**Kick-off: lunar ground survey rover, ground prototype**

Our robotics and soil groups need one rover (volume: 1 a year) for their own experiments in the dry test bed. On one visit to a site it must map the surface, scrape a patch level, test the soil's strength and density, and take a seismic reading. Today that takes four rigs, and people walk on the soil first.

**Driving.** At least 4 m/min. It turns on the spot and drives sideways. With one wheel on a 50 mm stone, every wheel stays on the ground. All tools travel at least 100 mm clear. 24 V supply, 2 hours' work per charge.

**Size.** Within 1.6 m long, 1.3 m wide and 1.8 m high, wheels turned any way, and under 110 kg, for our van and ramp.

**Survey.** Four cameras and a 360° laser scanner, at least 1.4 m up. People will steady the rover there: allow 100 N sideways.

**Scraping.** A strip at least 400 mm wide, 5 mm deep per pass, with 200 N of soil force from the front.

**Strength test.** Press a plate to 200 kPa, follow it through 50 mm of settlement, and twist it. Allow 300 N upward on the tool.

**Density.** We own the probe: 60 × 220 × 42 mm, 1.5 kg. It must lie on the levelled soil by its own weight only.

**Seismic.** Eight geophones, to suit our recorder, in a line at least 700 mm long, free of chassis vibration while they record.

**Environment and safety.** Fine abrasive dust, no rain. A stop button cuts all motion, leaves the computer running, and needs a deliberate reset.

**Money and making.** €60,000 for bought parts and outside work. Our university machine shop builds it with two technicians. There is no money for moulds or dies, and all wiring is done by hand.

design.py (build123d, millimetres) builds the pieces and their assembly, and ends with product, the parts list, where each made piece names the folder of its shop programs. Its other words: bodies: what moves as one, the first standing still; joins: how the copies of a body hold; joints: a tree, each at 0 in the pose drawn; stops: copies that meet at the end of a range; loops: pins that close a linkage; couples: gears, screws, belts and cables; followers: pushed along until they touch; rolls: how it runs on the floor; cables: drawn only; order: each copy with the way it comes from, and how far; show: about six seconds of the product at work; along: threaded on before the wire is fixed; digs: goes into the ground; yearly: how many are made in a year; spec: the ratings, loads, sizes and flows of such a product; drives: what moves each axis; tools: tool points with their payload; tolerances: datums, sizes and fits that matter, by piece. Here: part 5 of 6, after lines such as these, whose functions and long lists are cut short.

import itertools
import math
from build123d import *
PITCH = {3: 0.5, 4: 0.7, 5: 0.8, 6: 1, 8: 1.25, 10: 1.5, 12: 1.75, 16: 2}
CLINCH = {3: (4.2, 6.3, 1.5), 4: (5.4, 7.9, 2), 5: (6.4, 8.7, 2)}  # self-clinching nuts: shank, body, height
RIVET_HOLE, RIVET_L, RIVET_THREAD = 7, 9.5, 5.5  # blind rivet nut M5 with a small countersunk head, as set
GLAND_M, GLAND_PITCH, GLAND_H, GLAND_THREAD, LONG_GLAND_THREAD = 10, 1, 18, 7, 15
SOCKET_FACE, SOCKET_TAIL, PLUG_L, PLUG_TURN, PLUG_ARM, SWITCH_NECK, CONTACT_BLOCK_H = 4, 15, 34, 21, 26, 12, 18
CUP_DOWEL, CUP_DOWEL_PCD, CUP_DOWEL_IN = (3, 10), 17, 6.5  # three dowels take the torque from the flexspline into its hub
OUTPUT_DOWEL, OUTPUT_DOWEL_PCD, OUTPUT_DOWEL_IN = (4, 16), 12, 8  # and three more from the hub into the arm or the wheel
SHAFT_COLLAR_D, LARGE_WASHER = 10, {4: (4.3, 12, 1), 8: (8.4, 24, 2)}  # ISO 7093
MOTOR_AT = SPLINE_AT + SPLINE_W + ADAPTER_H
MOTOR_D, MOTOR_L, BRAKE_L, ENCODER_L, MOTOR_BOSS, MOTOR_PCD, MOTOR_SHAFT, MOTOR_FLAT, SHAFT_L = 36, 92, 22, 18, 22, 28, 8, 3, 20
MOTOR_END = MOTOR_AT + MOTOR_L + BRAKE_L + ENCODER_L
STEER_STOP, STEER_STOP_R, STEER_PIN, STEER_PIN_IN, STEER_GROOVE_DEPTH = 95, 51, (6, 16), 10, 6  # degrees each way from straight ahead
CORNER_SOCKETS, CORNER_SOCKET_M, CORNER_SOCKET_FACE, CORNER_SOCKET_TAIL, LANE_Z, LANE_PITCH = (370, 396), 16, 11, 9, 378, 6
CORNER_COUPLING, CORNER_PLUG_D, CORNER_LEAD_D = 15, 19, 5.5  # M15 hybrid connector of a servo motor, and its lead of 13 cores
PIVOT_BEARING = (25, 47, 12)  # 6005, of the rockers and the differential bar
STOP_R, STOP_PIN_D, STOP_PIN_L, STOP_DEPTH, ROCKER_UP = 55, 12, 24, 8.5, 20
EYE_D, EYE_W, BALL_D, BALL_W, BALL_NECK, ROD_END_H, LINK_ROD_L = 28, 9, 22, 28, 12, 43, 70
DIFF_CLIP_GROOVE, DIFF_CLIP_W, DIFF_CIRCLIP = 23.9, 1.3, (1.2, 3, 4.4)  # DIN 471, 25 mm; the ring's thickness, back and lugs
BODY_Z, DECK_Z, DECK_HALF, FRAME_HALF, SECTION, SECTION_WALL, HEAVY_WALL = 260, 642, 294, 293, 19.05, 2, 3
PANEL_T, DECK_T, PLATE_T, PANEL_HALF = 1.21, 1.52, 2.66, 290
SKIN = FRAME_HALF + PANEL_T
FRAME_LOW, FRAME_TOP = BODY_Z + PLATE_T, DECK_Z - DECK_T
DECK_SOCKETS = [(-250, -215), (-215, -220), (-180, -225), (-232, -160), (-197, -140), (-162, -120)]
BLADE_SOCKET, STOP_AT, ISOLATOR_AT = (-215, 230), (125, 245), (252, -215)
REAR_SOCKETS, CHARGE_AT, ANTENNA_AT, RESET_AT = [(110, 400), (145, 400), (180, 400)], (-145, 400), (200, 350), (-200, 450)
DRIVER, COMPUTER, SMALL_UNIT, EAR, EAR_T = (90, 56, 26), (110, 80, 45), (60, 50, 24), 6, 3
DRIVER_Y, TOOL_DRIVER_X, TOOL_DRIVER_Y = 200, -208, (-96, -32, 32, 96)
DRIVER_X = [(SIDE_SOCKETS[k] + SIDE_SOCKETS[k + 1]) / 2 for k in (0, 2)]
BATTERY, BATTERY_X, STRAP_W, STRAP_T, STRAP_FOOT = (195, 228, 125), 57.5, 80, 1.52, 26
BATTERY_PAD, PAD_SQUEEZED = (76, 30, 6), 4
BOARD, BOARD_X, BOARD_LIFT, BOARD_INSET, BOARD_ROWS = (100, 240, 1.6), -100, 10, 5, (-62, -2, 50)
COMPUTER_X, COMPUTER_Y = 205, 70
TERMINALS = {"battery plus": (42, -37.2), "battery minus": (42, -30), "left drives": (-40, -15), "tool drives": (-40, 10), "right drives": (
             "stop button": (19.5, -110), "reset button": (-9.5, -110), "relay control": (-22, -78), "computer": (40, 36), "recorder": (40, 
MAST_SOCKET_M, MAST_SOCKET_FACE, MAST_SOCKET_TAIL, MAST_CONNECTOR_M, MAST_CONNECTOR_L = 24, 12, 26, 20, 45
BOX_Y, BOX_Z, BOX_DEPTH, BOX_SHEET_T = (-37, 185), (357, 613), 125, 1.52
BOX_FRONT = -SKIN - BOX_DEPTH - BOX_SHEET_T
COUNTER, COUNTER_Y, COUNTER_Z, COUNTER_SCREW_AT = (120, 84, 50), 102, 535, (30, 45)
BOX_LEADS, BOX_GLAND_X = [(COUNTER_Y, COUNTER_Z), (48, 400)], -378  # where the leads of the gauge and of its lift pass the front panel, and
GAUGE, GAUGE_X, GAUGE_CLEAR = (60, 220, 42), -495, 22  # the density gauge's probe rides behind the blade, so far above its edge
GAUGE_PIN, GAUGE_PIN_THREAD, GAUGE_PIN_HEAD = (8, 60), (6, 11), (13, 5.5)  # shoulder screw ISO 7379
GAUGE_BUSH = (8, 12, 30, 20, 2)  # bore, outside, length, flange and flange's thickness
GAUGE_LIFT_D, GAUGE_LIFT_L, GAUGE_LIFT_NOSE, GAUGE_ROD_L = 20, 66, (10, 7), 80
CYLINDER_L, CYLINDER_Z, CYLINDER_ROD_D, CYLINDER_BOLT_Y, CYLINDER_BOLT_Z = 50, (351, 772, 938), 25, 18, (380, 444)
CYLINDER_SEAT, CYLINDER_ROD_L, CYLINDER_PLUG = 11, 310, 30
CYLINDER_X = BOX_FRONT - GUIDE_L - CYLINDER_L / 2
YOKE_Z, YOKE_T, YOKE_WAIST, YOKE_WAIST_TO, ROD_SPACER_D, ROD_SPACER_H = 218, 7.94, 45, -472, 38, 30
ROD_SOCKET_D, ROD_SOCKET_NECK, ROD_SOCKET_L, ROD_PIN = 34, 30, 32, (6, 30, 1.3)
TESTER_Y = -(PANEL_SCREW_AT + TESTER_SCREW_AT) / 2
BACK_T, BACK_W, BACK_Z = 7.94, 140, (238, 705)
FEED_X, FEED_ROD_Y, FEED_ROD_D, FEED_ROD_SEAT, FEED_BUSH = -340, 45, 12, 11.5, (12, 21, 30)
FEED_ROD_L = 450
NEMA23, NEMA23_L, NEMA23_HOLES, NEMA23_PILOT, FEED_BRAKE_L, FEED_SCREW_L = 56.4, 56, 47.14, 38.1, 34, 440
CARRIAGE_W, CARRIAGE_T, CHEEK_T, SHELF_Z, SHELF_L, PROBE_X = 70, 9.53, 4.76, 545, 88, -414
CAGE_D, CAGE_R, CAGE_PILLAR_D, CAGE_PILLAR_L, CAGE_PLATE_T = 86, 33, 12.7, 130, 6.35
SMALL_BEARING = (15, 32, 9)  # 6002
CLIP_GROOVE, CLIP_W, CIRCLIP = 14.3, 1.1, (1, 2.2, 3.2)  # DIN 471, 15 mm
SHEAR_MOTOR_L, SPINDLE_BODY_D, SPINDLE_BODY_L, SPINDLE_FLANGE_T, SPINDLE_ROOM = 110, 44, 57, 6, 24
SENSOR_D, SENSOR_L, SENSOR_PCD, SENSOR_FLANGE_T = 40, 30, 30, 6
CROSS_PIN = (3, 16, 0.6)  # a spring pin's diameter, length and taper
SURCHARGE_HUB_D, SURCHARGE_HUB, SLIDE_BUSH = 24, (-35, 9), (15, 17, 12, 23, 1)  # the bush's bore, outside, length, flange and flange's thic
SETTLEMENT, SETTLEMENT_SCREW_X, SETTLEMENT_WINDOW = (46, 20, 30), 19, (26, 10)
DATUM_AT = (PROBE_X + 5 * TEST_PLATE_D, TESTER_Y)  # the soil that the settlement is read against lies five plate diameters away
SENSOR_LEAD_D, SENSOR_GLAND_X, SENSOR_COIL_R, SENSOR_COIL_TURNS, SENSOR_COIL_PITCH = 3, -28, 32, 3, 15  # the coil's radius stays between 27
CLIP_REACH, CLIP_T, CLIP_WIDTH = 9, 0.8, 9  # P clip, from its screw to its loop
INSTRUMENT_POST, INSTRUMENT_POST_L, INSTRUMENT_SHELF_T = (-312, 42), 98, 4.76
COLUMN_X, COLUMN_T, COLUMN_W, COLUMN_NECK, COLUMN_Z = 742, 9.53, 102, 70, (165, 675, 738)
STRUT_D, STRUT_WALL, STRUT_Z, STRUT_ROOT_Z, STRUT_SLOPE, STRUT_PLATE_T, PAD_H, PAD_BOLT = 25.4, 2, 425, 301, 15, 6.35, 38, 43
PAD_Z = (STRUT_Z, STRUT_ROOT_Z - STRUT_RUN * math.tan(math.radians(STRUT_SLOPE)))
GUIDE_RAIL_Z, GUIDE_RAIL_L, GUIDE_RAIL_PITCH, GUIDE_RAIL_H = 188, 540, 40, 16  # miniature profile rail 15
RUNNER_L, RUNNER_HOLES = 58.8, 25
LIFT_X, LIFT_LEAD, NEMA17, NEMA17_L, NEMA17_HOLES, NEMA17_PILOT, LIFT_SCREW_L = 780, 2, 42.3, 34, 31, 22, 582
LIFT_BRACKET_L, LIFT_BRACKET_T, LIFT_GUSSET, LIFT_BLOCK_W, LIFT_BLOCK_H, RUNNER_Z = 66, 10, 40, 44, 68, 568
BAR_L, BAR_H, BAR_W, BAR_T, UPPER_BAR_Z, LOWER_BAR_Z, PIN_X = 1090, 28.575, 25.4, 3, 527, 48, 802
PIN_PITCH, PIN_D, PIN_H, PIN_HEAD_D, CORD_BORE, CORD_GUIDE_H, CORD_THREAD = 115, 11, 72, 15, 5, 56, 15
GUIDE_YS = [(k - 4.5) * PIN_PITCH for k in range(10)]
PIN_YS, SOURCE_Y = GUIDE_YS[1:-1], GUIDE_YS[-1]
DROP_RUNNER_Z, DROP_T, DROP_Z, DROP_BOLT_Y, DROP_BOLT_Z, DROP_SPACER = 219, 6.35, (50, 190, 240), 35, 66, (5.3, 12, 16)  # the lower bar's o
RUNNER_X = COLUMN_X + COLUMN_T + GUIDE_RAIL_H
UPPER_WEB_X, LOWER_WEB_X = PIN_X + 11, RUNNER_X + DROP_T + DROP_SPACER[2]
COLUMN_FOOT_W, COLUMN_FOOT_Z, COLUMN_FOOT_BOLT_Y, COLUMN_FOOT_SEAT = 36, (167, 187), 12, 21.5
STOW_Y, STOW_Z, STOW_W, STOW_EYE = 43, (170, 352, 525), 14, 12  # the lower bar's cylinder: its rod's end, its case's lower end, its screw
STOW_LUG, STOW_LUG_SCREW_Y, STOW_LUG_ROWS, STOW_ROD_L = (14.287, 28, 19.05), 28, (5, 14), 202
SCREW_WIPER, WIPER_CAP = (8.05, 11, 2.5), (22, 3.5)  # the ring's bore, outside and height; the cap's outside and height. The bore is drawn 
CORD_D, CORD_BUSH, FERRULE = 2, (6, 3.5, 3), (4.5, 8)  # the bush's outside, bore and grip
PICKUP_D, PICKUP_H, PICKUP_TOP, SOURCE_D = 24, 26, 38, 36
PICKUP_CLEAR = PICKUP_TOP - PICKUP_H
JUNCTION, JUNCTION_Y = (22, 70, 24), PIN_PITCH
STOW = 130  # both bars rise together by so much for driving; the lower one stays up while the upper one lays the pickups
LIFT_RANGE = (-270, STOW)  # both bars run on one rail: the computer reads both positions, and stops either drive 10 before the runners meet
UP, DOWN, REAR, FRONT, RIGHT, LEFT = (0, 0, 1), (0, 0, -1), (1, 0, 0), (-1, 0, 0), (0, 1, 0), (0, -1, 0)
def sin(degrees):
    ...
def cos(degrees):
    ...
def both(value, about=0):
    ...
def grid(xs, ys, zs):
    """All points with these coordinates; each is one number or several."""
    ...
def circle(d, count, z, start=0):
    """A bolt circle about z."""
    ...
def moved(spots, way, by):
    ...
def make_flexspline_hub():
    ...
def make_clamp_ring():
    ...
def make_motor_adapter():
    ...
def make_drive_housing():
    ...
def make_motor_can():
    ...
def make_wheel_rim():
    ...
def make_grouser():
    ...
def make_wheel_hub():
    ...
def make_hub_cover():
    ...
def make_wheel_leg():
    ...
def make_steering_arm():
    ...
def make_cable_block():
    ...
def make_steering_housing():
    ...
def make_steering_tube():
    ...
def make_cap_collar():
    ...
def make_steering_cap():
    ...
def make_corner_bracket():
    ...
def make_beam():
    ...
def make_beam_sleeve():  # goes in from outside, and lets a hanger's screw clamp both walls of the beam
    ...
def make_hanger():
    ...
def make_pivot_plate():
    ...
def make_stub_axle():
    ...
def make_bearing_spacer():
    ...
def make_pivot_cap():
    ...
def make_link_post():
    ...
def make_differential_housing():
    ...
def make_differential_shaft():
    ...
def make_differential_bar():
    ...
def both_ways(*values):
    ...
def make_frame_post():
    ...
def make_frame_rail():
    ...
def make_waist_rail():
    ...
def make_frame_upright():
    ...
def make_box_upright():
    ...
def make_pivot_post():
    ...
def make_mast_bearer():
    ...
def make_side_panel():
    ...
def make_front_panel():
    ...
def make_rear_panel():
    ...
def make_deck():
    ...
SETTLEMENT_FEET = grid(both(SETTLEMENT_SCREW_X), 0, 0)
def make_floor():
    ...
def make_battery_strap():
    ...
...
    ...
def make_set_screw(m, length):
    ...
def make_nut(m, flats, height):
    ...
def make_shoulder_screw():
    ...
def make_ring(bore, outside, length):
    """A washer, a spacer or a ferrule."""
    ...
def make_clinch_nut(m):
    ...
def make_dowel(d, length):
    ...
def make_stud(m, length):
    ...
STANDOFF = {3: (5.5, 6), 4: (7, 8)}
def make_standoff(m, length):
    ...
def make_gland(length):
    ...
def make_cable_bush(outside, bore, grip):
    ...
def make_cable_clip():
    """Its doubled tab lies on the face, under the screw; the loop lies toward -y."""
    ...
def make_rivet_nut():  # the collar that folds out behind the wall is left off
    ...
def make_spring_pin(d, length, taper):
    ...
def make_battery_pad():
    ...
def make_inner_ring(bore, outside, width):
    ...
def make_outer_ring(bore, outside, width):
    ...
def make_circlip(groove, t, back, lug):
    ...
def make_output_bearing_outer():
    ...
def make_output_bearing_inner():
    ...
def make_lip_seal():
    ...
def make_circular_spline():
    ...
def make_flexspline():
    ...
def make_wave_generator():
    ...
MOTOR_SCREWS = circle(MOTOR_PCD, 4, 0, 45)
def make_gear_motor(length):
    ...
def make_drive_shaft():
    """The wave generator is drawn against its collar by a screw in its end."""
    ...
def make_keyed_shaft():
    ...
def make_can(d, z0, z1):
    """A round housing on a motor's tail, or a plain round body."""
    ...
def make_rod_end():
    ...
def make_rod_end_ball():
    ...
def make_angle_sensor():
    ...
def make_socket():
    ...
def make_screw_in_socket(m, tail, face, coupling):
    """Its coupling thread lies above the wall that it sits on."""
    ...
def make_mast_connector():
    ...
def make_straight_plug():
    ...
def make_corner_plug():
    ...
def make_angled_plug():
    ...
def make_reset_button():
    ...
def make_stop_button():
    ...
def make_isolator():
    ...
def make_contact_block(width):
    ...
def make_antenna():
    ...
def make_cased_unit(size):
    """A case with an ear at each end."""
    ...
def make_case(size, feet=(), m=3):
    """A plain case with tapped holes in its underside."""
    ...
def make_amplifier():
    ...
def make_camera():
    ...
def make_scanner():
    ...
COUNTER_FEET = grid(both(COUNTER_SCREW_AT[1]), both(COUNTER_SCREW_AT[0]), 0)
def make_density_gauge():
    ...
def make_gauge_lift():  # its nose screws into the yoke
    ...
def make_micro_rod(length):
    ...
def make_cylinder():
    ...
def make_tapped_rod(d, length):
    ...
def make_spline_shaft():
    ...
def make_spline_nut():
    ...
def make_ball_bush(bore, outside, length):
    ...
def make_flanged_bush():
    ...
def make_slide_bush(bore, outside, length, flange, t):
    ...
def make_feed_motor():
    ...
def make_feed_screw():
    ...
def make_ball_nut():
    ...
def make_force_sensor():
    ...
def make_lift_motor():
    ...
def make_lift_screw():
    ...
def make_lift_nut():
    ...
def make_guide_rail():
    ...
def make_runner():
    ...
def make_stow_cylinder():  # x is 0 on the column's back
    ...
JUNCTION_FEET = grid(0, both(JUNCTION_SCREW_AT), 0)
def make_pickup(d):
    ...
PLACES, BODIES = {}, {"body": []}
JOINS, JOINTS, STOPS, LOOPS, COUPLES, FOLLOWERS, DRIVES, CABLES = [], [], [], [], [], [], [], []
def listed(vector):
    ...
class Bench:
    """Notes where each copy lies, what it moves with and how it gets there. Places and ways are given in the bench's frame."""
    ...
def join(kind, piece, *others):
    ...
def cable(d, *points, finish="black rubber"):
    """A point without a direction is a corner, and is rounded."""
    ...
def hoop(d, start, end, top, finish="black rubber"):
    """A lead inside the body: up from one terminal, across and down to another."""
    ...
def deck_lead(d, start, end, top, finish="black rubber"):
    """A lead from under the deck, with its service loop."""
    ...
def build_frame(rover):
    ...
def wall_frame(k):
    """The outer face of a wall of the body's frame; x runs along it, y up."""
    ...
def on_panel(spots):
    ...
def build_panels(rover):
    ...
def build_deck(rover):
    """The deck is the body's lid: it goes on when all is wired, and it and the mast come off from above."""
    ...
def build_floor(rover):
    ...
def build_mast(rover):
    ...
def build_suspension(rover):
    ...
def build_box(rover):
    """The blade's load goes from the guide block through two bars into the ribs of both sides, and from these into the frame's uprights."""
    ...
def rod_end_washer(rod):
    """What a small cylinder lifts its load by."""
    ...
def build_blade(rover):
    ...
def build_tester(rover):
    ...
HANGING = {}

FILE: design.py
def build_array(rover):
    root_face = rover.at(Pos(SKIN, 0, STRUT_Z))
    struts = root_face.aside()
    wall = struts.put("Strut plate")
    for piece, z, slope, pad_z in zip(("Upper strut", "Lower strut"), (STRUT_Z, STRUT_ROOT_Z), (0, STRUT_SLOPE), PAD_Z):
        strut = struts.put(piece, Pos(STRUT_PLATE_T, 0, z - STRUT_Z) * Rot(0, slope, 0), REAR)
        join("weld", strut, wall, struts.put("Strut pad", Pos(COLUMN_X - SKIN, 0, pad_z - STRUT_Z), REAR))
    root_face.mount("struts", struts, REAR)
    root_face.screws("Cap screw M5x20", STRUT_SCREWS, REAR)

    lift, axis = rover.aside(), Pos(LIFT_X, 0, 0)
    lift.put("Column", Pos(COLUMN_X, 0, COLUMN_Z[0]))
    _, *runners = lift.step([lift.copy("Guide rail", Pos(COLUMN_BACK, 0, GUIDE_RAIL_Z)),
                             *[lift.copy("Guide runner", Pos(COLUMN_BACK, 0, z), body) for z, body in ((RUNNER_Z, "array"), (DROP_RUNNER_Z, "lower array"))]], REAR)
    for covered in (False, True):  # the runners are pushed along for the screws under them
        heights = [GUIDE_RAIL_Z + z for z in GUIDE_RAIL_HOLES if any(abs(GUIDE_RAIL_Z + z - at) < RUNNER_L / 2 + 4 for at in (RUNNER_Z, DROP_RUNNER_Z)) == covered]
        lift.screws("Cap screw M3x12", grid(COLUMN_BACK + 5.5, 0, heights), REAR)
    lift.steps[-1]["aside"] = {runner: [0, 0, way * 2 * GUIDE_RAIL_PITCH] for runner, way in zip(runners, (-1, 1))}
    drop = lift.at(Pos(RUNNER_X, 0, DROP_RUNNER_Z), "lower array")
    drop_plate = drop.put("Drop plate", way=REAR)
    drop.screws("Cap screw M3x10", moved(RUNNER_SCREWS, REAR, DROP_T), REAR)
    carrier = lift.at(axis * Pos(0, 0, LIFT_BLOCK_Z), "array")
    join("glue", carrier.put("Lift block", way=REAR), carrier.put("Screw wiper", way=DOWN))
    carrier.screws("Cap screw M3x25", moved(RUNNER_SCREWS, (LIFT_BLOCK[0] + RUNNER_SEAT, 0, RUNNER_Z - LIFT_BLOCK_Z), 1), REAR)
    nut = carrier.put("Lift nut", Pos(0, 0, LIFT_BLOCK_H), travel=220)
    cap = carrier.aside(Pos(0, 0, LIFT_BLOCK_H + 3.5))
    join("glue", cap.put("Wiper cap"), cap.put("Screw wiper", way=DOWN))
    carrier.mount("wiper cap", cap, UP, 220)
    carrier.screws("Button screw M3x16", moved(LIFT_NUT_SCREWS, UP, LIFT_BLOCK_H + 3.5 + WIPER_CAP[1]), UP, 220)
    top, face = lift.aside(Pos(COLUMN_X, 0, COLUMN_Z[2])), Pos(LIFT_X - COLUMN_X, 0, LIFT_BRACKET_T)
    top.put("Lift bracket")
    by = top.step([top.copy("Lift motor", face), top.copy("Lift screw", face, "lift screw")], UP, 720)
    top.screws("Cap screw M3x14", moved(NEMA17_SCREWS, REAR, LIFT_X - COLUMN_X), DOWN)
    lift.mount("lift motor", top, UP, 680)
    lift.screws("Cap screw M4x20", moved(LIFT_BRACKET_SCREWS, (COLUMN_X, 0, COLUMN_Z[2] + LIFT_BRACKET_T), 1), UP)
    lift.screws("Button screw M3x16", moved(GUSSET_SCREWS, (COLUMN_X, 0, COLUMN_Z[2]), 1), FRONT)
    foot = lift.aside(axis * Pos(0, 0, COLUMN_FOOT_Z[0]))
    rest = foot.put("Column foot")
    join("press", rest, *foot.screws("Flanged bush", [(0, 0, 0)], DOWN))
    lift.mount("column foot", foot, DOWN, 160)
    lift.screws("Cap screw M4x30", moved(COLUMN_FOOT_SCREWS, REAR, COLUMN_BACK + COLUMN_FOOT_SEAT), REAR)
    # The lower bar lies by its weight on the end of its cylinder's rod, which holds it up; the ground or the pickups' cords can still lift it off
    cylinder, rod = lift.at(Pos(COLUMN_BACK, STOW_Y, 0)), lift.at(Pos(COLUMN_BACK + STOW_AXIS, STOW_Y, STOW_Z[0]), "stow rod")
    stow_by = cylinder.step([cylinder.copy("Stow cylinder"), rod.copy("Stow cylinder rod")], RIGHT, 30)
    cylinder.screws("Cap screw M4x25", [(GUIDE_RAIL_H, 0, STOW_Z[2])], REAR, 30)
    hook = lift.at(Pos(RUNNER_X, 0, STOW_Z[0]), "lower array")
    lug = hook.put("Stow lug", way=DOWN, travel=160)
    hook.screws("Cap screw M4x16", moved(STOW_LUG_SCREWS, REAR, DROP_T), REAR)
    washer = rod_end_washer(rod)

    slider = lift.at(body="lower array")
    lower = slider.aside(Pos(PIN_X, 0, LOWER_BAR_Z))
    lower.put("Lower bar", Pos(LOWER_WEB_X - PIN_X, 0, 0))
    lower.several("Cord guide", [Pos(0, y, BAR_T) for y in GUIDE_YS])
    lower.screws("Guide screw", grid(0, GUIDE_YS, 0), DOWN)
    slider.screws("Bar spacer", grid(RUNNER_X + DROP_T, both(DROP_BOLT_Y), DROP_BOLT_Z), REAR)
    slider.mount("lower bar", lower, REAR)
    slider.screws("Cap screw M5x25", grid(LOWER_WEB_X + BAR_T, both(DROP_BOLT_Y), DROP_BOLT_Z), REAR)
    upper = lift.aside(Pos(PIN_X, 0, UPPER_BAR_Z), "array")
    web = UPPER_WEB_X + BAR_T - PIN_X
    bar = upper.put("Upper bar", Pos(web, 0, 0) * Rot(0, 0, 180))
    bush = upper.put("Cord bush", Pos(0, SOURCE_Y, BAR_T))
    join("snap", bush, bar)
    upper.put("Pickup junction box", Pos(web, JUNCTION_Y, BAR_SCREW_AT[1]) * Rot(0, 90, 0), REAR)
    upper.screws("Cap screw M3x8", grid(web - BAR_T, both(JUNCTION_SCREW_AT, JUNCTION_Y), BAR_SCREW_AT[1]), FRONT)
    upper.several("Cord pin", [Pos(0, y, BAR_T) for y in PIN_YS])
    seats = [*upper.screws("Vented screw", grid(0, PIN_YS, 0), DOWN), bush]
    lift.mount("upper bar", upper, REAR)
    lift.at(body="array").screws("Cap screw M5x12", grid(UPPER_WEB_X + BAR_T, both(BAR_SCREW_AT[0]), UPPER_BAR_Z + BAR_SCREW_AT[1]), REAR)
    rover.mount("array lift", lift, REAR)
    rover.screws("Cap screw M5x16", grid(COLUMN_X - STRUT_PLATE_T, both(PAD_BOLT), PAD_Z), FRONT, 40)

    rover.joint("array lift", "slide", "array", (LIFT_X, 0, RUNNER_Z), range=list(LIFT_RANGE))
    rover.joint("array stow", "slide", "lower array", (LIFT_X, 0, DROP_RUNNER_Z), range=[0, STOW])
    STOPS.append({"joint": "array stow", "at": 0, "between": [drop_plate, rest]})
    rover.joint("bar lift", "slide", "stow rod", rod.point((0, 0, 0)), range=[0, STOW])
    FOLLOWERS.append({"joint": "array stow", "between": [lug, washer], "toward": -1})
    DRIVES.append({"joint": "bar lift", "by": stow_by, "rated": 40, "peak": 60, "speed": 20, "brake": True})
    rover.joint("lift screw", "hinge", "lift screw", (LIFT_X, 0, COLUMN_Z[2]))
    COUPLES.append({"follows": "lift screw", "drive": "array lift", "ratio": -360 / LIFT_LEAD, "between": [by[1], nut], "unit": True})
    DRIVES.append({"joint": "array lift", "by": by, "rated": 150, "peak": 220, "speed": 20, "brake": True})

    # Each hangs on its own lead by a ferrule on the upper bar, and so follows the lift; on the ground its lead goes slack, and in a hollow it goes on down.
    # Held up, the lower bar clears the pickups by 148 on a level floor. Each cord's range is only the drop from there to that floor
    guides = rover.at(body="lower array")
    for k, y in enumerate([*PIN_YS, SOURCE_Y]):
        piece, body, ferrule_z = ("Vibration source", "source", BAR_T + 1.5) if y == SOURCE_Y else ("Pickup", f"pickup {k + 1}", 16)
        HANGING[body] = rover.put(piece, Pos(PIN_X, y, PICKUP_TOP), REAR, body=body)
        join("rests", rover.put("Cord ferrule", Pos(PIN_X, y, UPPER_BAR_Z + ferrule_z), body="array"), seats[k])
        guides.joint(body, "cord", body, (PIN_X, y, LOWER_BAR_Z - 4), DOWN, range=[0, STOW + PICKUP_CLEAR], after={"bar lift": STOW}, holds_by="load")
        toward, height, lane = math.copysign(1, JUNCTION_Y - y), BAR_T + (PIN_H if y != SOURCE_Y else 30), web + 4 + 3 * (k % 5)
        end = JUNCTION_Y - toward * JUNCTION[1] / 2
        run = [upper.spot((lane, y + toward * 40, 12 + 3 * (k // 5)))] if abs(end - y) > 70 else []
        cable(CORD_D, [body, [PIN_X, y, PICKUP_TOP], list(UP)], guides.spot((PIN_X, y, LOWER_BAR_Z - 4), UP), guides.spot((PIN_X, y, LOWER_BAR_Z + BAR_T + CORD_GUIDE_H), UP), upper.spot((0, y, -6), UP),
              upper.spot((0, y, height), UP), upper.spot((lane / 2, y + toward * 3, height + 14), (1, toward * 0.3, 0)), upper.spot((lane + 4, y + toward * 8, 45), DOWN), *run,
              upper.spot((lane, end, 12 + 3 * (k // 5)), (0, toward, 0)))


def plug_in(rover):
    """The plugs of the tools, and their cables."""
    deck, driver_top, computer_top = rover.at(Pos(0, 0, DECK_Z + SOCKET_FACE)), FRAME_LOW + DRIVER[2], FRAME_LOW + COMPUTER[2]
    places = [Pos(p) * Rot(0, 0, 125) for p in DECK_SOCKETS] + [Pos(BLADE_SOCKET) * Rot(0, 0, 225)]
    deck.put("Angled power plug", places[0])
    deck.several("Angled plug", places[1:])
    starts = [[deck.at(p).spot((PLUG_ARM, 0, PLUG_TURN), REAR)] for p in places]
    rover.at(wall_frame(1)).screws("Straight plug", moved(on_panel(REAR_SOCKETS), UP, SOCKET_FACE), UP)

    feed, carriage, probe = (rover.at(Pos(x, TESTER_Y, 0), body) for x, body in ((FEED_X, "body"), (PROBE_X, "carriage"), (PROBE_X, "probe")))
    shelf, motor_z = BACK_Z[1] + INSTRUMENT_POST_L + INSTRUMENT_SHELF_T, BACK_Z[1] + NEMA23_L / 2
    (amplifier, (ax, ay)), (box, (bx, by)), (gauge, (gx, gy)) = INSTRUMENTS.values()
    cable(5, *starts[0], feed.spot((62, -25, 705), (-0.3, 0.3, 1)), feed.spot((NEMA23 / 2, -12, motor_z), FRONT))
    cable(4, *starts[1], feed.spot((88, -28, 715), (-0.4, 0.2, 1)), feed.spot((25, 0, BACK_Z[1] + NEMA23_L + FEED_BRAKE_L / 2), FRONT))
    cable(4, *starts[2], feed.spot((105, -42, 730), (-0.4, 0.1, 1)), feed.spot((104, ay, shelf + 30), UP), feed.spot((ax + amplifier[0] / 2 + 8, ay, shelf + AMPLIFIER_LEAD_Z), FRONT))
    cable(5, *starts[3], feed.spot((60, 45, 715), (-1, 0.3, 0.5)), feed.spot((-20, 58, 725), FRONT), feed.spot((-75, 58, 660), DOWN), feed.spot((-105, 58, 520), FRONT),
          carriage.spot((-55, 35, 600), UP), carriage.spot((-28, 15, 635), (1, -0.6, 0)), carriage.spot((0, 0, 590), DOWN), carriage.spot((0, 0, CAGE_Z + CAGE_PLATE_T + SHEAR_MOTOR_L), DOWN))
    cable(4, *starts[4], feed.spot((95, 40, 730), (-0.3, 0, 1)), feed.spot((72, gy + 6, shelf), (-0.2, 0, 1)), feed.spot((gx + gauge[0] / 2, gy, shelf + 40), FRONT))
    cable(4, *starts[5], feed.spot((120, 62, 740), (-0.5, 0.1, 1)), feed.spot((30, 62, shelf + 22), FRONT), feed.spot((bx + 10, 62, shelf + 22)), feed.spot((bx + 10, by + box[1] / 2, shelf + 22)))
    # The force sensor's lead is gripped at the shelf and in the cage plate, and a coil of it round the spindle's housing takes up the shear's half turn each way
    clip_x, outlet, quarters = CLIP_SCREW[0] - CLIP_T - SENSOR_LEAD_D / 2, PROBE_TOP + SENSOR_L / 2, 4 * SENSOR_COIL_TURNS
    coil = [(carriage if k < quarters / 2 else probe).spot((SENSOR_COIL_R * cos(a), SENSOR_COIL_R * sin(a), outlet + SENSOR_COIL_PITCH * (quarters - k) / 4), (-sin(a), cos(a), -0.08))
            for k in range(quarters + 1) for a in [245 + 90 * k]]
    cable(SENSOR_LEAD_D, feed.spot((bx - box[0] / 2, by, shelf + 15), FRONT), feed.spot((-80, 10, 760), DOWN), feed.spot((-124, 66, 560), DOWN), feed.spot((-108, 68, 490), REAR),
          carriage.spot((-22, 54, 570), UP), carriage.spot((-36, 26, 606), (-0.4, -1, 0)), carriage.spot((clip_x, 0, SHELF_Z + CARRIAGE_T + 5), DOWN), carriage.spot((clip_x, 0, SHELF_Z - 5), DOWN),
          carriage.spot((SENSOR_GLAND_X, 0, CAGE_Z + CAGE_PLATE_T + GLAND_H), DOWN), carriage.spot((SENSOR_GLAND_X, 0, CAGE_Z - 2 * SPINDLE_FLANGE_T), DOWN), *coil,
          probe.spot((0, -SENSOR_D / 2, outlet), RIGHT), finish="light grey plastic")
    cable(3, feed.spot((-25, 0, BACK_Z[1] + NEMA23_L + FEED_BRAKE_L / 2), FRONT), feed.spot((-66, 16, shelf - 6), UP), feed.spot((bx - box[0] / 2, 16, shelf + 26), REAR))
    for dy, colour in ((-6, "red"), (0, "white"), (6, "red")):
        cable(2, feed.spot((bx - 8, by + dy, shelf + box[2]), UP), feed.spot((bx - 14 + dy, by + dy, shelf + 95), (0.2, 0, 1)), feed.spot((gx - 22, gy + dy, shelf + gauge[2] + 18), REAR),
              feed.spot((gx, gy + dy, shelf + gauge[2]), DOWN), finish=colour + " plastic")
    cable(2, feed.spot((bx, by - box[1] / 2, shelf + 30), LEFT), feed.spot((bx + 2, ay - 8, shelf + 50), (0.1, 0, 1)), feed.spot((ax - amplifier[0] / 2 - 9, ay, shelf + 70), REAR), finish="green plastic")

    top = CYLINDER_Z[2] + CYLINDER_PLUG
    cable(6, *starts[6], rover.spot((-330, 90, 690), (-0.6, -1, 0.2)), rover.spot((-430, 10, 790), UP), rover.spot((CYLINDER_X + 92, -8, top - 30), UP), rover.spot((CYLINDER_X + 42, -4, top + 42), FRONT),
          rover.spot((CYLINDER_X, 0, top), DOWN))
    (lead, lift_lead), gland_z, yoke_top = BOX_LEADS, BOX_Z[0] - PANEL_T - GLAND_H, YOKE_Z + YOKE_T
    cable(5, ["gauge", [GAUGE_X, 70, GAUGE_Z + GAUGE[2]], list(UP)], rover.spot((GAUGE_X + 4, 72, 300), UP), rover.spot((GAUGE_X + 30, 78, 335), REAR), rover.spot((GAUGE_X + 55, 86, 275), DOWN),
          rover.spot((GAUGE_X + 86, 94, 235), REAR), rover.spot((BOX_GLAND_X, lead[0], gland_z), UP), rover.spot((BOX_GLAND_X, lead[0], COUNTER_Z - COUNTER[0] / 2), UP))
    cable(5, rover.spot((BOX_FRONT + BOX_SHEET_T + COUNTER[2], *lead)), rover.spot((-60, *lead)), rover.spot((COMPUTER_X - 25, -COMPUTER_Y + 40, 440)),
          rover.spot((COMPUTER_X - 25, -COMPUTER_Y + 40, computer_top)))
    blade, y = rover.at(Pos(CARRIER_X, 0, yoke_top), "blade"), lift_lead[0]
    cable(3.5, blade.spot(circle(GAUGE_LIFT_D, 1, 20, 45)[0], (1, 1, 0)), blade.spot((42, y, 56), UP), rover.spot((GAUGE_X + 28, y, 335), REAR), rover.spot((GAUGE_X + 55, y, 275), DOWN),
          rover.spot((GAUGE_X + 86, y, 235), REAR), rover.spot((BOX_GLAND_X, y, gland_z), UP), rover.spot((BOX_GLAND_X, *lift_lead)), rover.spot((TOOL_DRIVER_X + 10, *lift_lead)),
          rover.spot((TOOL_DRIVER_X + 10, y, driver_top)))

    (y0, z0), (y1, z1), (y2, z2), out = *REAR_SOCKETS, SKIN + SOCKET_FACE + PLUG_L
    cable(5, rover.spot((out, y0, z0)), rover.spot((out + 40, y0, z0)), rover.spot((out + 110, 18, STRUT_Z)), rover.spot((COLUMN_X - 70, 18, STRUT_Z)), rover.spot((COLUMN_X - 12, 58, STRUT_Z + 50)),
          rover.spot((COLUMN_X - 12, 58, COLUMN_Z[2] - 20)), rover.spot((LIFT_X, 58, COLUMN_Z[2] + 27)), rover.spot((LIFT_X, NEMA17 / 2, COLUMN_Z[2] + 27)))
    box_x, box_z = UPPER_WEB_X + BAR_T + JUNCTION[2] / 2, UPPER_BAR_Z + BAR_SCREW_AT[1] - JUNCTION[0] / 2
    cable(5, rover.spot((out, y1, z1)), rover.spot((out + 50, y1, z1)), rover.spot((out + 120, 24, STRUT_Z - 6)), rover.spot((COLUMN_X - 70, 24, STRUT_Z - 6), REAR),
          rover.spot((COLUMN_X - 10, JUNCTION_Y, 330), DOWN), rover.spot((COLUMN_X + 35, JUNCTION_Y, 280), REAR), ["array", [box_x, JUNCTION_Y, box_z], list(UP)])
    stow_x, stow_z = COLUMN_BACK + STOW_AXIS, STOW_Z[2] - 20
    cable(3.5, rover.spot((out, y2, z2)), rover.spot((out + 60, y2, z2)), rover.spot((out + 130, 30, STRUT_Z)), rover.spot((COLUMN_X - 80, 30, STRUT_Z)), rover.spot((COLUMN_X - 20, 80, STRUT_Z + 45)),
          rover.spot((stow_x, 80, stow_z)), rover.spot((stow_x, STOW_Y + STOW_W / 2, stow_z)))

    # inside the body: from each socket down to its driver or input
    under_deck = DECK_Z - SOCKET_TAIL
    ends = [(TOOL_DRIVER_X - 20, TOOL_DRIVER_Y[0], driver_top), (TOOL_DRIVER_X - 8, TOOL_DRIVER_Y[0], driver_top), (COMPUTER_X - 25, -COMPUTER_Y - 40, computer_top),
            (TOOL_DRIVER_X - 20, TOOL_DRIVER_Y[1], driver_top), (COMPUTER_X - 10, -COMPUTER_Y - 40, computer_top), (COMPUTER_X + 5, -COMPUTER_Y - 40, computer_top),
            (TOOL_DRIVER_X - 20, TOOL_DRIVER_Y[3], driver_top)]
    for k, (spot, end) in enumerate(zip([*DECK_SOCKETS, BLADE_SOCKET], ends)):
        deck_lead(4, (*spot, under_deck), end, 585 - 6 * k)
    ends = [(TOOL_DRIVER_X - 20, TOOL_DRIVER_Y[2], driver_top), (COMPUTER_X, COMPUTER_Y + 40, computer_top), (TOOL_DRIVER_X - 8, TOOL_DRIVER_Y[3] + 18, driver_top),
            (0, DRIVER_Y + 15, FRAME_LOW + SMALL_UNIT[2])]
    for (y, z), end in zip([*REAR_SOCKETS, ANTENNA_AT], ends):
        tail = SWITCH_NECK if (y, z) == ANTENNA_AT else SOCKET_TAIL
        cable(4, rover.spot((SKIN - tail, y, z)), rover.spot((SKIN - 50, y, z)), rover.spot((*end[:2], z + 20 * (end[0] < 0))), rover.spot(end))

def wire_up():
    """The supply and the bus."""
    def terminal(name):
        x, y = TERMINALS[name]
        return (BOARD_X + x, y, FRAME_LOW + BOARD_LIFT + BOARD[2])

    driver_top, computer_top, small_top, battery_top = (FRAME_LOW + size[2] for size in (DRIVER, COMPUTER, SMALL_UNIT, BATTERY))
    contacts, pole_x = DECK_Z - SWITCH_NECK - CONTACT_BLOCK_H, BATTERY_X - BATTERY[0] / 2 + 22
    for y, end, top in zip(both(7, ISOLATOR_AT[1]), ((pole_x, -50, battery_top), terminal("battery plus")), (535, 543)):
        deck_lead(5, (ISOLATOR_AT[0], y, contacts), end, top, "red plastic")
    deck_lead(4, (*STOP_AT, contacts), terminal("stop button"), 528, "yellow plastic")
    reset = terminal("reset button")
    cable(3, *[["body", list(p)] for p in ((SKIN - SWITCH_NECK - CONTACT_BLOCK_H, *RESET_AT), (SKIN - 80, *RESET_AT), (*reset[:2], RESET_AT[1]), reset)], finish="yellow plastic")
    hoop(4, terminal("relay control"), (COMPUTER_X - 30, -COMPUTER_Y - 15, computer_top), 402)
    cable(4, *[["body", list(p)] for p in ((SKIN - SOCKET_TAIL, *CHARGE_AT), (SKIN - 60, *CHARGE_AT), (BATTERY_X + 57.5, -50, 430), (BATTERY_X + 57.5, -50, battery_top))])
    hoop(5, (pole_x, 50, battery_top), terminal("battery minus"), 430, "black plastic")
    for name, y in (("left drives", -DRIVER_Y + 25), ("right drives", DRIVER_Y - 25)):
        xs = sorted(both_ways(*DRIVER_X))
        hoop(6, terminal(name), (xs[0] - 10, y, driver_top), 350)
        for a, b in zip(xs, xs[1:]):
            hoop(6, (a + 8, y, driver_top), (b - 8, y, driver_top), 320)
        hoop(4, (xs[-1] + 12, y, driver_top), (COMPUTER_X + 25, -COMPUTER_Y + math.copysign(12, y), computer_top), 360)
    hoop(6, terminal("tool drives"), (TOOL_DRIVER_X + 10, TOOL_DRIVER_Y[0] - 12, driver_top), 340)
    for a, b in zip(TOOL_DRIVER_Y, TOOL_DRIVER_Y[1:]):
        hoop(6, (TOOL_DRIVER_X + 30, a + 6, driver_top), (TOOL_DRIVER_X + 30, b - 6, driver_top), 320)
    hoop(4, (TOOL_DRIVER_X + 10, TOOL_DRIVER_Y[3] + 12, driver_top), (-DRIVER_X[1], DRIVER_Y, driver_top), 330)
    hoop(4, terminal("computer"), (COMPUTER_X - 30, -COMPUTER_Y + 15, computer_top), 410)
    hoop(4, terminal("recorder"), (COMPUTER_X - 25, COMPUTER_Y - 20, computer_top), 418)
    hoop(4, terminal("radio"), (-10, DRIVER_Y - 15, small_top), 370)
    hoop(4, (COMPUTER_X, COMPUTER_Y - 30, computer_top), (COMPUTER_X, -COMPUTER_Y + 45, computer_top), 335)
    hoop(3, (*DATUM_AT, FRAME_LOW + SETTLEMENT[2]), (COMPUTER_X - 10, -COMPUTER_Y - 52, computer_top), 380)
    hoop(3, (0, -DRIVER_Y, small_top), (COMPUTER_X + 25, -COMPUTER_Y - 40, computer_top), 345)
    hoop(4, (10, DRIVER_Y - 15, small_top), (COMPUTER_X + 12, -COMPUTER_Y + 30, computer_top), 400)


ROVER = Bench()
for build in (build_frame, build_floor, build_panels, build_suspension, build_tester, build_box, build_blade, build_array, build_deck, build_mast, plug_in):
    build(ROVER)
wire_up()


def copies(piece, shape):
    return [place * shape for place in PLACES[piece]]


if __name__ == "__main__":
    assembly = Compound(children=[
        *copies("Frame post", make_frame_post()),  # Frame post
        *copies("Frame rail", make_frame_rail()),  # Frame rail
        *copies("Pivot post", make_pivot_post()),  # Pivot post
        *copies("Waist rail", make_waist_rail()),  # Waist rail
        *copies("Frame upright", make_frame_upright()),  # Frame upright
        *copies("Box upright", make_box_upright()),  # Box upright
        *copies("Mast bearer", make_mast_bearer()),  # Mast bearer
        *copies("Rivet nut", make_rivet_nut()),  # Rivet nut
        *copies("Mast socket", make_screw_in_socket(MAST_SOCKET_M, MAST_SOCKET_TAIL, MAST_SOCKET_FACE, MAST_CONNECTOR_M)),  # Mast socket
        *copies("Mast socket nut", make_nut(MAST_SOCKET_M, 30, 4)),  # Mast socket nut
        *copies("Mast connector", make_mast_connector()),  # Mast connector
        *copies("Side panel", make_side_panel()),  # Side panel
        *copies("Power socket", make_socket()),  # Power socket
        *copies("Socket nut", make_nut(16, 19, 3)),  # Socket nut
        *copies("Panel socket", make_socket()),  # Panel socket
        *copies("Front panel", make_front_panel()),  # Front panel
        *copies("Cable gland", make_gland(GLAND_THREAD)),  # Cable gland
        *copies("Long cable gland", make_gland(LONG_GLAND_THREAD)),  # Long cable gland
        *copies("Gland nut", make_nut(10, 16, 5)),  # Gland nut
        *copies("Rear panel", make_rear_panel()),  # Rear panel
        *copies("Antenna", make_antenna()),  # Antenna
        *copies("Reset button", make_reset_button()),  # Reset button
        *copies("Reset button contacts", make_contact_block(14)),  # Reset button contacts
        *copies("Deck", make_deck()),  # Deck
        *copies("Stop button", make_stop_button()),  # Stop button
        *copies("Switch nut", make_nut(16, 19, 3)),  # Switch nut
        *copies("Stop button contacts", make_contact_block(18)),  # Stop button contacts
        *copies("Isolator", make_isolator()),  # Isolator
        *copies("Isolator contacts", make_contact_block(26)),  # Isolator contacts
        *copies("Mast foot", make_mast_foot()),  # Mast foot
        *copies("Mast", make_mast()),  # Mast
        *copies("Mast plug", make_mast_plug()),  # Mast plug
        *copies("Head frame", make_head_frame()),  # Head frame
        *copies("Camera mount", make_camera_mount()),  # Camera mount
        *copies("Camera", make_camera()),  # Camera
        *copies("Scanner roof", make_scanner_roof()),  # Scanner roof
        *copies("Laser scanner", make_scanner()),  # Laser scanner
        *copies("Floor", make_floor()),  # Floor
        *copies("Clinch nut M3", make_clinch_nut(3)),  # Clinch nut M3
        *copies("Clinch nut M4", make_clinch_nut(4)),  # Clinch nut M4
        *copies("Clinch nut M5", make_clinch_nut(5)),  # Clinch nut M5
        *copies("Motor driver", make_cased_unit(DRIVER)),  # Motor driver
        *copies("Computer", make_cased_unit(COMPUTER)),  # Computer
        *copies("Seismic recorder", make_cased_unit(COMPUTER)),  # Seismic recorder
        *copies("Inertial sensor", make_cased_unit(SMALL_UNIT)),  # Inertial sensor
        *copies("Network radio", make_cased_unit(SMALL_UNIT)),  # Network radio
        *copies("Settlement sensor", make_case(SETTLEMENT, SETTLEMENT_FEET)),  # Settlement sensor
        *copies("Power board", make_power_board()),  # Power board
        *copies("Battery", make_case(BATTERY)),  # Battery
        *copies("Battery strap", make_battery_strap()),  # Battery strap
        *copies("Battery pad", make_battery_pad()),  # Battery pad
        *copies("Pivot plate", make_pivot_plate()),  # Pivot plate
        *copies("Stub axle", make_stub_axle()),  # Stub axle
        *copies("Stop pin", make_dowel(STOP_PIN_D, STOP_PIN_L)),  # Stop pin
        *copies("Beam", make_beam()),  # Beam
        *copies("Beam sleeve", make_beam_sleeve()),  # Beam sleeve
        *copies("Corner socket", make_screw_in_socket(CORNER_SOCKET_M, CORNER_SOCKET_TAIL, CORNER_SOCKET_FACE, CORNER_COUPLING)),  # Corner socket
        *copies("Corner plug", make_corner_plug()),  # Corner plug
        *copies("Hanger", make_hanger()),  # Hanger
        *copies("Bearing 6005 inner ring", make_inner_ring(*PIVOT_BEARING)),  # Bearing 6005 inner ring
        *copies("Bearing 6005 outer ring", make_outer_ring(*PIVOT_BEARING)),  # Bearing 6005 outer ring
        *copies("Bearing spacer", make_bearing_spacer()),  # Bearing spacer
        *copies("Link post", make_link_post()),  # Link post
        *copies("Output bearing outer ring", make_output_bearing_outer()),  # Output bearing outer ring
        *copies("Output bearing inner ring", make_output_bearing_inner()),  # Output bearing inner ring
        *copies("Flexspline hub", make_flexspline_hub()),  # Flexspline hub
        *copies("Cup dowel", make_dowel(*CUP_DOWEL)),  # Cup dowel
        *copies("Output dowel", make_dowel(*OUTPUT_DOWEL)),  # Output dowel
        *copies("Flexspline", make_flexspline()),  # Flexspline
        *copies("Clamp ring", make_clamp_ring()),  # Clamp ring
        *copies("Steering housing", make_steering_housing()),  # Steering housing
        *copies("Circular spline", make_circular_spline()),  # Circular spline
        *copies("Drive motor", make_gear_motor(MOTOR_L)),  # Drive motor
        *copies("Drive motor shaft", make_drive_shaft()),  # Drive motor shaft
        *copies("Drive brake", make_can(MOTOR_D, MOTOR_L, MOTOR_L + BRAKE_L)),  # Drive brake
        *copies("Drive encoder", make_can(MOTOR_D, MOTOR_L + BRAKE_L, MOTOR_END - MOTOR_AT)),  # Drive encoder
        *copies("Motor adapter", make_motor_adapter()),  # Motor adapter
        *copies("Wave generator", make_wave_generator()),  # Wave generator
        *copies("Large washer M4", make_ring(*LARGE_WASHER[4])),  # Large washer M4
        *copies("Steering arm", make_steering_arm()),  # Steering arm
        *copies("Steering stop pin", make_dowel(*STEER_PIN)),  # Steering stop pin
        *copies("Lip seal", make_lip_seal()),  # Lip seal
        *copies("Steering tube", make_steering_tube()),  # Steering tube
        *copies("Corner bracket", make_corner_bracket()),  # Corner bracket
        *copies("Cap collar", make_cap_collar()),  # Cap collar
        *copies("Steering cap", make_steering_cap()),  # Steering cap
        *copies("Drive housing", make_drive_housing()),  # Drive housing
        *copies("Motor can", make_motor_can()),  # Motor can
        *copies("Wheel leg", make_wheel_leg()),  # Wheel leg
        *copies("Cable block", make_cable_block()),  # Cable block
        *copies("Wheel rim", make_wheel_rim()),  # Wheel rim
        *copies("Grouser", make_grouser()),  # Grouser
        *copies("Wheel hub", make_wheel_hub()),  # Wheel hub
        *copies("Hub cover", make_hub_cover()),  # Hub cover
        *copies("Pivot cap", make_pivot_cap()),  # Pivot cap
        *copies("Power plug", make_straight_plug()),  # Power plug
        *copies("Straight plug", make_straight_plug()),  # Straight plug
        *copies("Differential housing", make_differential_housing()),  # Differential housing
        *copies("Differential shaft", make_differential_shaft()),  # Differential shaft
        *copies("Differential circlip", make_circlip(DIFF_CLIP_GROOVE, *DIFF_CIRCLIP)),  # Differential circlip
        *copies("Sensor magnet", make_dowel(6, 3)),  # Sensor magnet
        *copies("Angle sensor", make_angle_sensor()),  # Angle sensor
        *copies("Differential bar", make_differential_bar()),  # Differential bar
        *copies("Link rod", make_stud(10, LINK_ROD_L)),  # Link rod
        *copies("Link nut", make_nut(10, 16, 5)),  # Link nut
        *copies("Rod end", make_rod_end()),  # Rod end
        *copies("Rod end ball", make_rod_end_ball()),  # Rod end ball
        *copies("Tester back", make_tester_back()),  # Tester back
        *copies("Tester top block", make_tester_top_block()),  # Tester top block
        *copies("Feed motor", make_feed_motor()),  # Feed motor
        *copies("Feed screw", make_feed_screw()),  # Feed screw
        *copies("Feed brake", make_can(50, NEMA23_L, NEMA23_L + FEED_BRAKE_L)),  # Feed brake
        *copies("Shelf pillar", make_shelf_pillar()),  # Shelf pillar
        *copies("Feed rod", make_can(FEED_ROD_D, 0, FEED_ROD_L)),  # Feed rod
        *copies("Bush block", make_bush_block()),  # Bush block
        *copies("Ball bush", make_ball_bush(*FEED_BUSH)),  # Ball bush
        *copies("Ball nut", make_ball_nut()),  # Ball nut
        *copies("Tester foot block", make_tester_foot_block()),  # Tester foot block
        *copies("Flanged bush", make_flanged_bush()),  # Flanged bush
        *copies("Carriage plate", make_carriage_plate()),  # Carriage plate
        *copies("Cage plate", make_cage_plate()),  # Cage plate
        *copies("Shear motor", make_gear_motor(SHEAR_MOTOR_L)),  # Shear motor
        *copies("Shear motor shaft", make_keyed_shaft()),  # Shear motor shaft
        *copies("Spindle housing", make_spindle_housing()),  # Spindle housing
        *copies("Bearing 6002 inner ring", make_inner_ring(*SMALL_BEARING)),  # Bearing 6002 inner ring
        *copies("Bearing 6002 outer ring", make_outer_ring(*SMALL_BEARING)),  # Bearing 6002 outer ring
        *copies("Circlip", make_circlip(CLIP_GROOVE, *CIRCLIP)),  # Circlip
        *copies("Spindle spacer", make_spindle_spacer()),  # Spindle spacer
        *copies("Spindle", make_spindle()),  # Spindle
        *copies("Force sensor", make_force_sensor()),  # Force sensor
        *copies("Probe shaft", make_probe_shaft()),  # Probe shaft
        *copies("Cage pillar", make_cage_pillar()),  # Cage pillar
        *copies("Surcharge ring", make_surcharge_ring()),  # Surcharge ring
        *copies("Surcharge disc", make_surcharge_disc()),  # Surcharge disc
        *copies("Slide bush", make_slide_bush(*SLIDE_BUSH)),  # Slide bush
        *copies("Test plate", make_test_plate()),  # Test plate
        *copies("Cross pin", make_spring_pin(*CROSS_PIN)),  # Cross pin
        *copies("Carriage shelf", make_carriage_shelf()),  # Carriage shelf
        *copies("Cable clip", make_cable_clip()),  # Cable clip
        *copies("Carriage cheek", make_carriage_cheek()),  # Carriage cheek
        *copies("Instrument shelf", make_instrument_shelf()),  # Instrument shelf
        *copies("Bridge amplifier", make_amplifier()),  # Bridge amplifier
        *copies("Sensor junction box", make_case(INSTRUMENTS["Sensor junction box"][0], INSTRUMENT_FEET)),  # Sensor junction box
        *copies("Displacement counter", make_case(INSTRUMENTS["Displacement counter"][0], INSTRUMENT_FEET)),  # Displacement counter
        *copies("Box plate", make_box_plate()),  # Box plate
        *copies("Gauge counter", make_case(COUNTER, COUNTER_FEET, 4)),  # Gauge counter
        *copies("Density gauge", make_density_gauge()),  # Density gauge
        *copies("Box side", make_box_side()),  # Box side
        *copies("Box cover", make_box_cover()),  # Box cover
        *copies("Box floor", make_box_floor()),  # Box floor
        *copies("Box bar", make_box_bar()),  # Box bar
        *copies("Box cleat", make_box_cleat()),  # Box cleat
        *copies("Guide block", make_guide_block()),  # Guide block
        *copies("Spline nut", make_spline_nut()),  # Spline nut
        *copies("Nut keeper", make_nut_keeper()),  # Nut keeper
        *copies("Blade cylinder", make_cylinder()),  # Blade cylinder
        *copies("Blade cylinder rod", make_tapped_rod(CYLINDER_ROD_D, CYLINDER_ROD_L)),  # Blade cylinder rod
        *copies("Blade guide rod", make_spline_shaft()),  # Blade guide rod
        *copies("Rod spacer", make_rod_spacer()),  # Rod spacer
        *copies("Blade", make_blade()),  # Blade
        *copies("Blade rib", make_blade_rib()),  # Blade rib
        *copies("Blade yoke", make_blade_yoke()),  # Blade yoke
        *copies("Blade tie", make_blade_tie()),  # Blade tie
        *copies("Rod socket", make_rod_socket()),  # Rod socket
        *copies("Rod pin", make_spring_pin(*ROD_PIN)),  # Rod pin
        *copies("Large washer M8", make_ring(*LARGE_WASHER[8])),  # Large washer M8
        *copies("Gauge bush", make_slide_bush(*GAUGE_BUSH)),  # Gauge bush
        *copies("Gauge lift", make_gauge_lift()),  # Gauge lift
        *copies("Gauge lift rod", make_micro_rod(GAUGE_ROD_L)),  # Gauge lift rod
        *copies("Gauge carrier", make_gauge_carrier()),  # Gauge carrier
        *copies("Shoulder screw", make_shoulder_screw()),  # Shoulder screw
        *copies("Strut plate", make_strut_plate()),  # Strut plate
        *copies("Upper strut", make_upper_strut()),  # Upper strut
        *copies("Strut pad", make_strut_pad()),  # Strut pad
        *copies("Lower strut", make_lower_strut()),  # Lower strut
        *copies("Column", make_column()),  # Column
        *copies("Guide rail", make_guide_rail()),  # Guide rail
        *copies("Guide runner", make_runner()),  # Guide runner
        *copies("Lift block", make_lift_block()),  # Lift block
        *copies("Lift nut", make_lift_nut()),  # Lift nut
        *copies("Screw wiper", make_ring(*SCREW_WIPER)),  # Screw wiper
        *copies("Wiper cap", make_wiper_cap()),  # Wiper cap
        *copies("Lift bracket", make_lift_bracket()),  # Lift bracket
        *copies("Lift motor", make_lift_motor()),  # Lift motor
        *copies("Lift screw", make_lift_screw()),  # Lift screw
        *copies("Column foot", make_column_foot()),  # Column foot
        *copies("Drop plate", make_drop_plate()),  # Drop plate
        *copies("Bar spacer", make_ring(*DROP_SPACER)),  # Bar spacer
        *copies("Stow cylinder", make_stow_cylinder()),  # Stow cylinder
        *copies("Stow cylinder rod", make_micro_rod(STOW_ROD_L)),  # Stow cylinder rod
        *copies("Stow lug", make_stow_lug()),  # Stow lug
        *copies("Lower bar", make_lower_bar()),  # Lower bar
        *copies("Cord guide", make_cord_guide()),  # Cord guide
        *copies("Guide screw", make_guide_screw()),  # Guide screw
        *copies("Vented screw", make_cap_screw(6, 16, 2.5)),  # Vented screw
        *copies("Upper bar", make_upper_bar()),  # Upper bar
        *copies("Cord bush", make_cable_bush(*CORD_BUSH)),  # Cord bush
        *copies("Pickup junction box", make_case(JUNCTION, JUNCTION_FEET)),  # Pickup junction box
        *copies("Cord pin", make_cord_pin()),  # Cord pin
        *copies("Cord ferrule", make_ring(CORD_D + 0.05, *FERRULE)),  # Cord ferrule
        *copies("Pickup", make_pickup(PICKUP_D)),  # Pickup
        *copies("Vibration source", make_pickup(SOURCE_D)),  # Vibration source
        *copies("Angled power plug", make_angled_plug()),  # Angled power plug
        *copies("Angled plug", make_angled_plug()),  # Angled plug
        *copies("Button screw M3x6", make_button_screw(3, 6)),  # Button screw M3x6
        *copies("Button screw M3x16", make_button_screw(3, 16)),  # Button screw M3x16
        *copies("Button screw M4x10", make_button_screw(4, 10)),  # Button screw M4x10
        *copies("Button screw M4x16", make_button_screw(4, 16)),  # Button screw M4x16
        *copies("Button screw M4x30", make_button_screw(4, 30)),  # Button screw M4x30
        *copies("Button screw M5x12", make_button_screw(5, 12)),  # Button screw M5x12
        *copies("Button screw M6x45", make_button_screw(6, 45)),  # Button screw M6x45
        *copies("Button screw M8x20", make_button_screw(8, 20)),  # Button screw M8x20
        *copies("Button screw M8x55", make_button_screw(8, 55)),  # Button screw M8x55
        *copies("Cap screw M3x8", make_cap_screw(3, 8)),  # Cap screw M3x8
        *copies("Cap screw M3x10", make_cap_screw(3, 10)),  # Cap screw M3x10
        *copies("Cap screw M3x12", make_cap_screw(3, 12)),  # Cap screw M3x12
        *copies("Cap screw M3x14", make_cap_screw(3, 14)),  # Cap screw M3x14
        *copies("Cap screw M3x16", make_cap_screw(3, 16)),  # Cap screw M3x16
        *copies("Cap screw M3x25", make_cap_screw(3, 25)),  # Cap screw M3x25
        *copies("Cap screw M4x5", make_cap_screw(4, 5)),  # Cap screw M4x5
        *copies("Cap screw M4x8", make_cap_screw(4, 8)),  # Cap screw M4x8
        *copies("Cap screw M4x12", make_cap_screw(4, 12)),  # Cap screw M4x12
        *copies("Cap screw M4x16", make_cap_screw(4, 16)),  # Cap screw M4x16
        *copies("Cap screw M4x20", make_cap_screw(4, 20)),  # Cap screw M4x20
        *copies("Cap screw M4x25", make_cap_screw(4, 25)),  # Cap screw M4x25
        *copies("Cap screw M4x30", make_cap_screw(4, 30)),  # Cap screw M4x30
        *copies("Cap screw M5x8", make_cap_screw(5, 8)),  # Cap screw M5x8
        *copies("Cap screw M5x10", make_cap_screw(5, 10)),  # Cap screw M5x10
        *copies("Cap screw M5x12", make_cap_screw(5, 12)),  # Cap screw M5x12
        *copies("Cap screw M5x16", make_cap_screw(5, 16)),  # Cap screw M5x16
        *copies("Cap screw M5x20", make_cap_screw(5, 20)),  # Cap screw M5x20
        *copies("Cap screw M5x25", make_cap_screw(5, 25)),  # Cap screw M5x25
        *copies("Cap screw M5x30", make_cap_screw(5, 30)),  # Cap screw M5x30
        *copies("Cap screw M5x45", make_cap_screw(5, 45)),  # Cap screw M5x45
        *copies("Cap screw M5x50", make_cap_screw(5, 50)),  # Cap screw M5x50
        *copies("Cap screw M5x60", make_cap_screw(5, 60)),  # Cap screw M5x60
        *copies("Cap screw M6x12", make_cap_screw(6, 12)),  # Cap screw M6x12
        *copies("Cap screw M6x20", make_cap_screw(6, 20)),  # Cap screw M6x20
        *copies("Cap screw M6x40", make_cap_screw(6, 40)),  # Cap screw M6x40
        *copies("Cap screw M8x40", make_cap_screw(8, 40)),  # Cap screw M8x40
        *copies("Cap screw M8x45", make_cap_screw(8, 45)),  # Cap screw M8x45
        *copies("Countersunk screw M3x8", make_countersunk_screw(3, 8)),  # Countersunk screw M3x8
        *copies("Set screw M3x5", make_set_screw(3, 5)),  # Set screw M3x5
        *copies("Standoff M3x10", make_standoff(3, 10)),  # Standoff M3x10
        *copies("Standoff M3x100", make_standoff(3, 100)),  # Standoff M3x100
        *copies("Standoff M4x45", make_standoff(4, 45)),  # Standoff M4x45
    ])

ALUMINIUM, SHEET, STAINLESS, STAINLESS_SHEET = "aluminium 6061-T6", "aluminium 5052-H32", "stainless steel 303", "stainless steel 304"
BLACK = "black anodised"
MADE = {
    (ALUMINIUM, "aluminium"): ["Motor adapter", "Drive housing", "Motor can", "Wheel rim", "Wheel hub", "Hub cover", "Wheel leg", "Steering arm", "Cable block", "Steering housing", "Steering tube",
                               "Cap collar", "Steering cap", "Corner bracket", "Beam", "Hanger", "Pivot plate", "Bearing spacer", "Spindle spacer", "Link post", "Differential housing", "Differential bar",
                               "Drop plate", "Stow lug", "Shelf pillar", "Waist rail", "Frame post", "Frame rail", "Frame upright", "Box upright", "Pivot post", "Mast bearer", "Mast foot", "Mast", "Mast plug",
                               "Box side", "Box bar", "Box cleat", "Guide block", "Gauge carrier", "Tester back",
                               "Tester top block", "Tester foot block", "Bush block", "Carriage plate", "Carriage cheek", "Carriage shelf", "Cage pillar", "Cage plate", "Spindle housing",
                               "Surcharge disc", "Surcharge ring", "Strut plate", "Strut pad", "Upper strut", "Lower strut", "Column", "Lift bracket", "Lift block", "Wiper cap", "Column foot", "Cord pin"],
    (ALUMINIUM, "gold anodised"): ["Grouser"],
    (ALUMINIUM, "dark grey anodised"): ["Pivot cap"],
    (ALUMINIUM, "red anodised"): ["Rod spacer"],
    (ALUMINIUM, BLACK): ["Head frame", "Upper bar", "Lower bar", "Beam sleeve"],
    (SHEET, "aluminium"): ["Deck", "Floor", "Battery strap", "Box plate", "Box cover", "Box floor", "Instrument shelf"],
    (SHEET, BLACK): ["Side panel", "Front panel", "Rear panel", "Scanner roof"],
    (STAINLESS, "stainless steel"): ["Flexspline hub", "Stub axle", "Differential shaft", "Spindle", "Probe shaft", "Test plate"],
    (STAINLESS_SHEET, "stainless steel"): ["Clamp ring", "Blade", "Blade rib", "Blade tie", "Blade yoke", "Rod socket", "Nut keeper"],
    ("acetal (POM)", "white plastic"): ["Cord guide"],
    ("PA12", "black plastic"): ["Camera mount"],
    ("FR4", "green"): ["Power board"]}
PIECES = {name: {"folder": name.lower().replace(" ", "_"), "material": material, "finish": finish} for (material, finish), names in MADE.items() for name in names}


def thread(spots, way, m, depth, male=False, pitch=None):
    """Threads that start at these spots of a face that looks toward way."""
    return [{"male": male, "d": m, "pitch": pitch or PITCH[m], "from": listed(p), "to": listed(q)} for p, q in zip(spots, moved(spots, way, -depth))]


def buy(name, material, finish, parts, **more):
    """parts: the pieces of one unit, each with its grams and its threads."""
    for piece, (grams, *threads) in parts.items():
        PIECES[piece] = {"bought": name, "material": material, "finish": finish, "grams": grams, **({"threads": sum(threads, [])} if threads else {}), **more}


ORIGIN = [(0, 0, 0)]
# All screws go in with medium thread locker, and the black ones are of class 12.9; neither is listed
for piece in PLACES:
    kind, _, size = piece.rpartition(" ")
    if kind in SCREW_KINDS:
        PIECES[piece] = {"bought": f"{SCREW_KINDS[kind]} {size}", "finish": "blackened steel" if piece.startswith(("Cap screw M3", "Button screw M6")) else "stainless steel"}
    elif kind == "Standoff":
        m, length = map(int, size[1:].split("x"))
        flats, stud = STANDOFF[m]
        buy(f"male-female hexagon standoff M{m} x {length} + {stud}, {flats} across flats, stainless", "stainless steel", "stainless steel",
            {piece: (round(0.0068 * flats ** 2 * length), thread(ORIGIN, UP, m, stud, True), thread([(0, 0, length)], UP, m, min(2.5 * m, length - 2)))})
for m in CLINCH:
    PIECES[f"Clinch nut M{m}"] = {"bought": f"CLINCH M{m}", "finish": "zinc steel"}
for size in (6005, 6002):
    for ring in ("inner", "outer"):
        PIECES[f"Bearing {size} {ring} ring"] = {"bought": f"BEARING {size}"}
for piece, name in {"Cable gland": "GLAND M10", "Gland nut": "ISO4035 M10x1", "Link nut": "ISO4035 M10", "Link rod": f"ROD M10x{LINK_ROD_L}", "Sensor magnet": "MAGNET 6x3",
                    "Stop pin": f"ISO2338 {STOP_PIN_D}x{STOP_PIN_L}"}.items():
    PIECES[piece] = {"bought": name, "finish": "nickel"}

GEAR_MOTOR_THREADS = thread(MOTOR_SCREWS, DOWN, 3, 7.5)
# Seals, plain bushes, clinch nuts and spring pins are sold oversize, and are drawn at the size of their seats
buy("slotted spring pin ISO 8752 3 x 16, heavy duty, 6.32 kN", "spring steel", "blackened steel", {"Cross pin": (0.528,)}, flexible=True)
buy("slotted spring pin ISO 8752 6 x 30, heavy duty, 26.04 kN", "spring steel", "blackened steel", {"Rod pin": (3.945,)})
for piece, (d, length) in (("Cup dowel", CUP_DOWEL), ("Output dowel", OUTPUT_DOWEL), ("Steering stop pin", STEER_PIN)):
    buy(f"hardened dowel pin {d} m6 x {length}, steel, ISO 8734", "hardened steel, 60 HRC", "ground steel", {piece: (round(0.0061 * d ** 2 * length, 1),)})
for m, grams in ((4, 0.8), (8, 6.3)):
    buy(f"large washer ISO 7093 M{m}", "stainless steel", "stainless steel", {f"Large washer M{m}": (grams,)})
buy("round spacer, bore {}, {} x {}".format(*DROP_SPACER), "aluminium", "aluminium", {"Bar spacer": (3.9,)})
buy("socket shoulder screw ISO 7379 {} x {}, M6".format(*GAUGE_PIN), "hardened steel", "ground steel", {"Shoulder screw": (31, thread([(0, 0, -GAUGE_PIN[1])], UP, *GAUGE_PIN_THREAD, True))})
buy(f"cable gland M{GLAND_M} x {GLAND_PITCH} with a long thread of {LONG_GLAND_THREAD}, for cables of 3 to 6", "brass, nickel plated", "nickel",
    {"Long cable gland": (14, thread(ORIGIN, UP, GLAND_M, LONG_GLAND_THREAD, True, GLAND_PITCH))})
buy(f"P clip for a {SENSOR_LEAD_D} mm cable, M4 hole", "pa66", "white plastic", {"Cable clip": (0.3,)})
buy("nylon guide screw M6 x 16, bore 3 with rounded mouths", "pa66", "white plastic", {"Guide screw": (0.8, thread(ORIGIN, UP, 6, 16, True))})
buy("cord stop ferrule for a 2 mm cord, crimped on the lead", "aluminium", "aluminium", {"Cord ferrule": (0.3,)})
buy("steel rivet nut M5 as set, small countersunk head, for a 7 hole in walls to 3", "zinc steel", "zinc steel", {"Rivet nut": (1.6, thread([(0, 0, RIVET_THREAD - RIVET_L)], UP, 5, RIVET_THREAD))})
buy("self-adhesive EPDM foam pad {} x {} x {}".format(*BATTERY_PAD), "foam", "black foam", {"Battery pad": (2,)})
buy("wiper ring of felted polyurethane foam for a Tr8 screw, outside 11, 2.5 high", "foam", "black foam", {"Screw wiper": (0.02,)})
buy("vented socket cap screw M6 x 16, bore 2.5", "stainless steel", "stainless steel", {"Vented screw": (5, thread(ORIGIN, UP, 6, 16, True))})
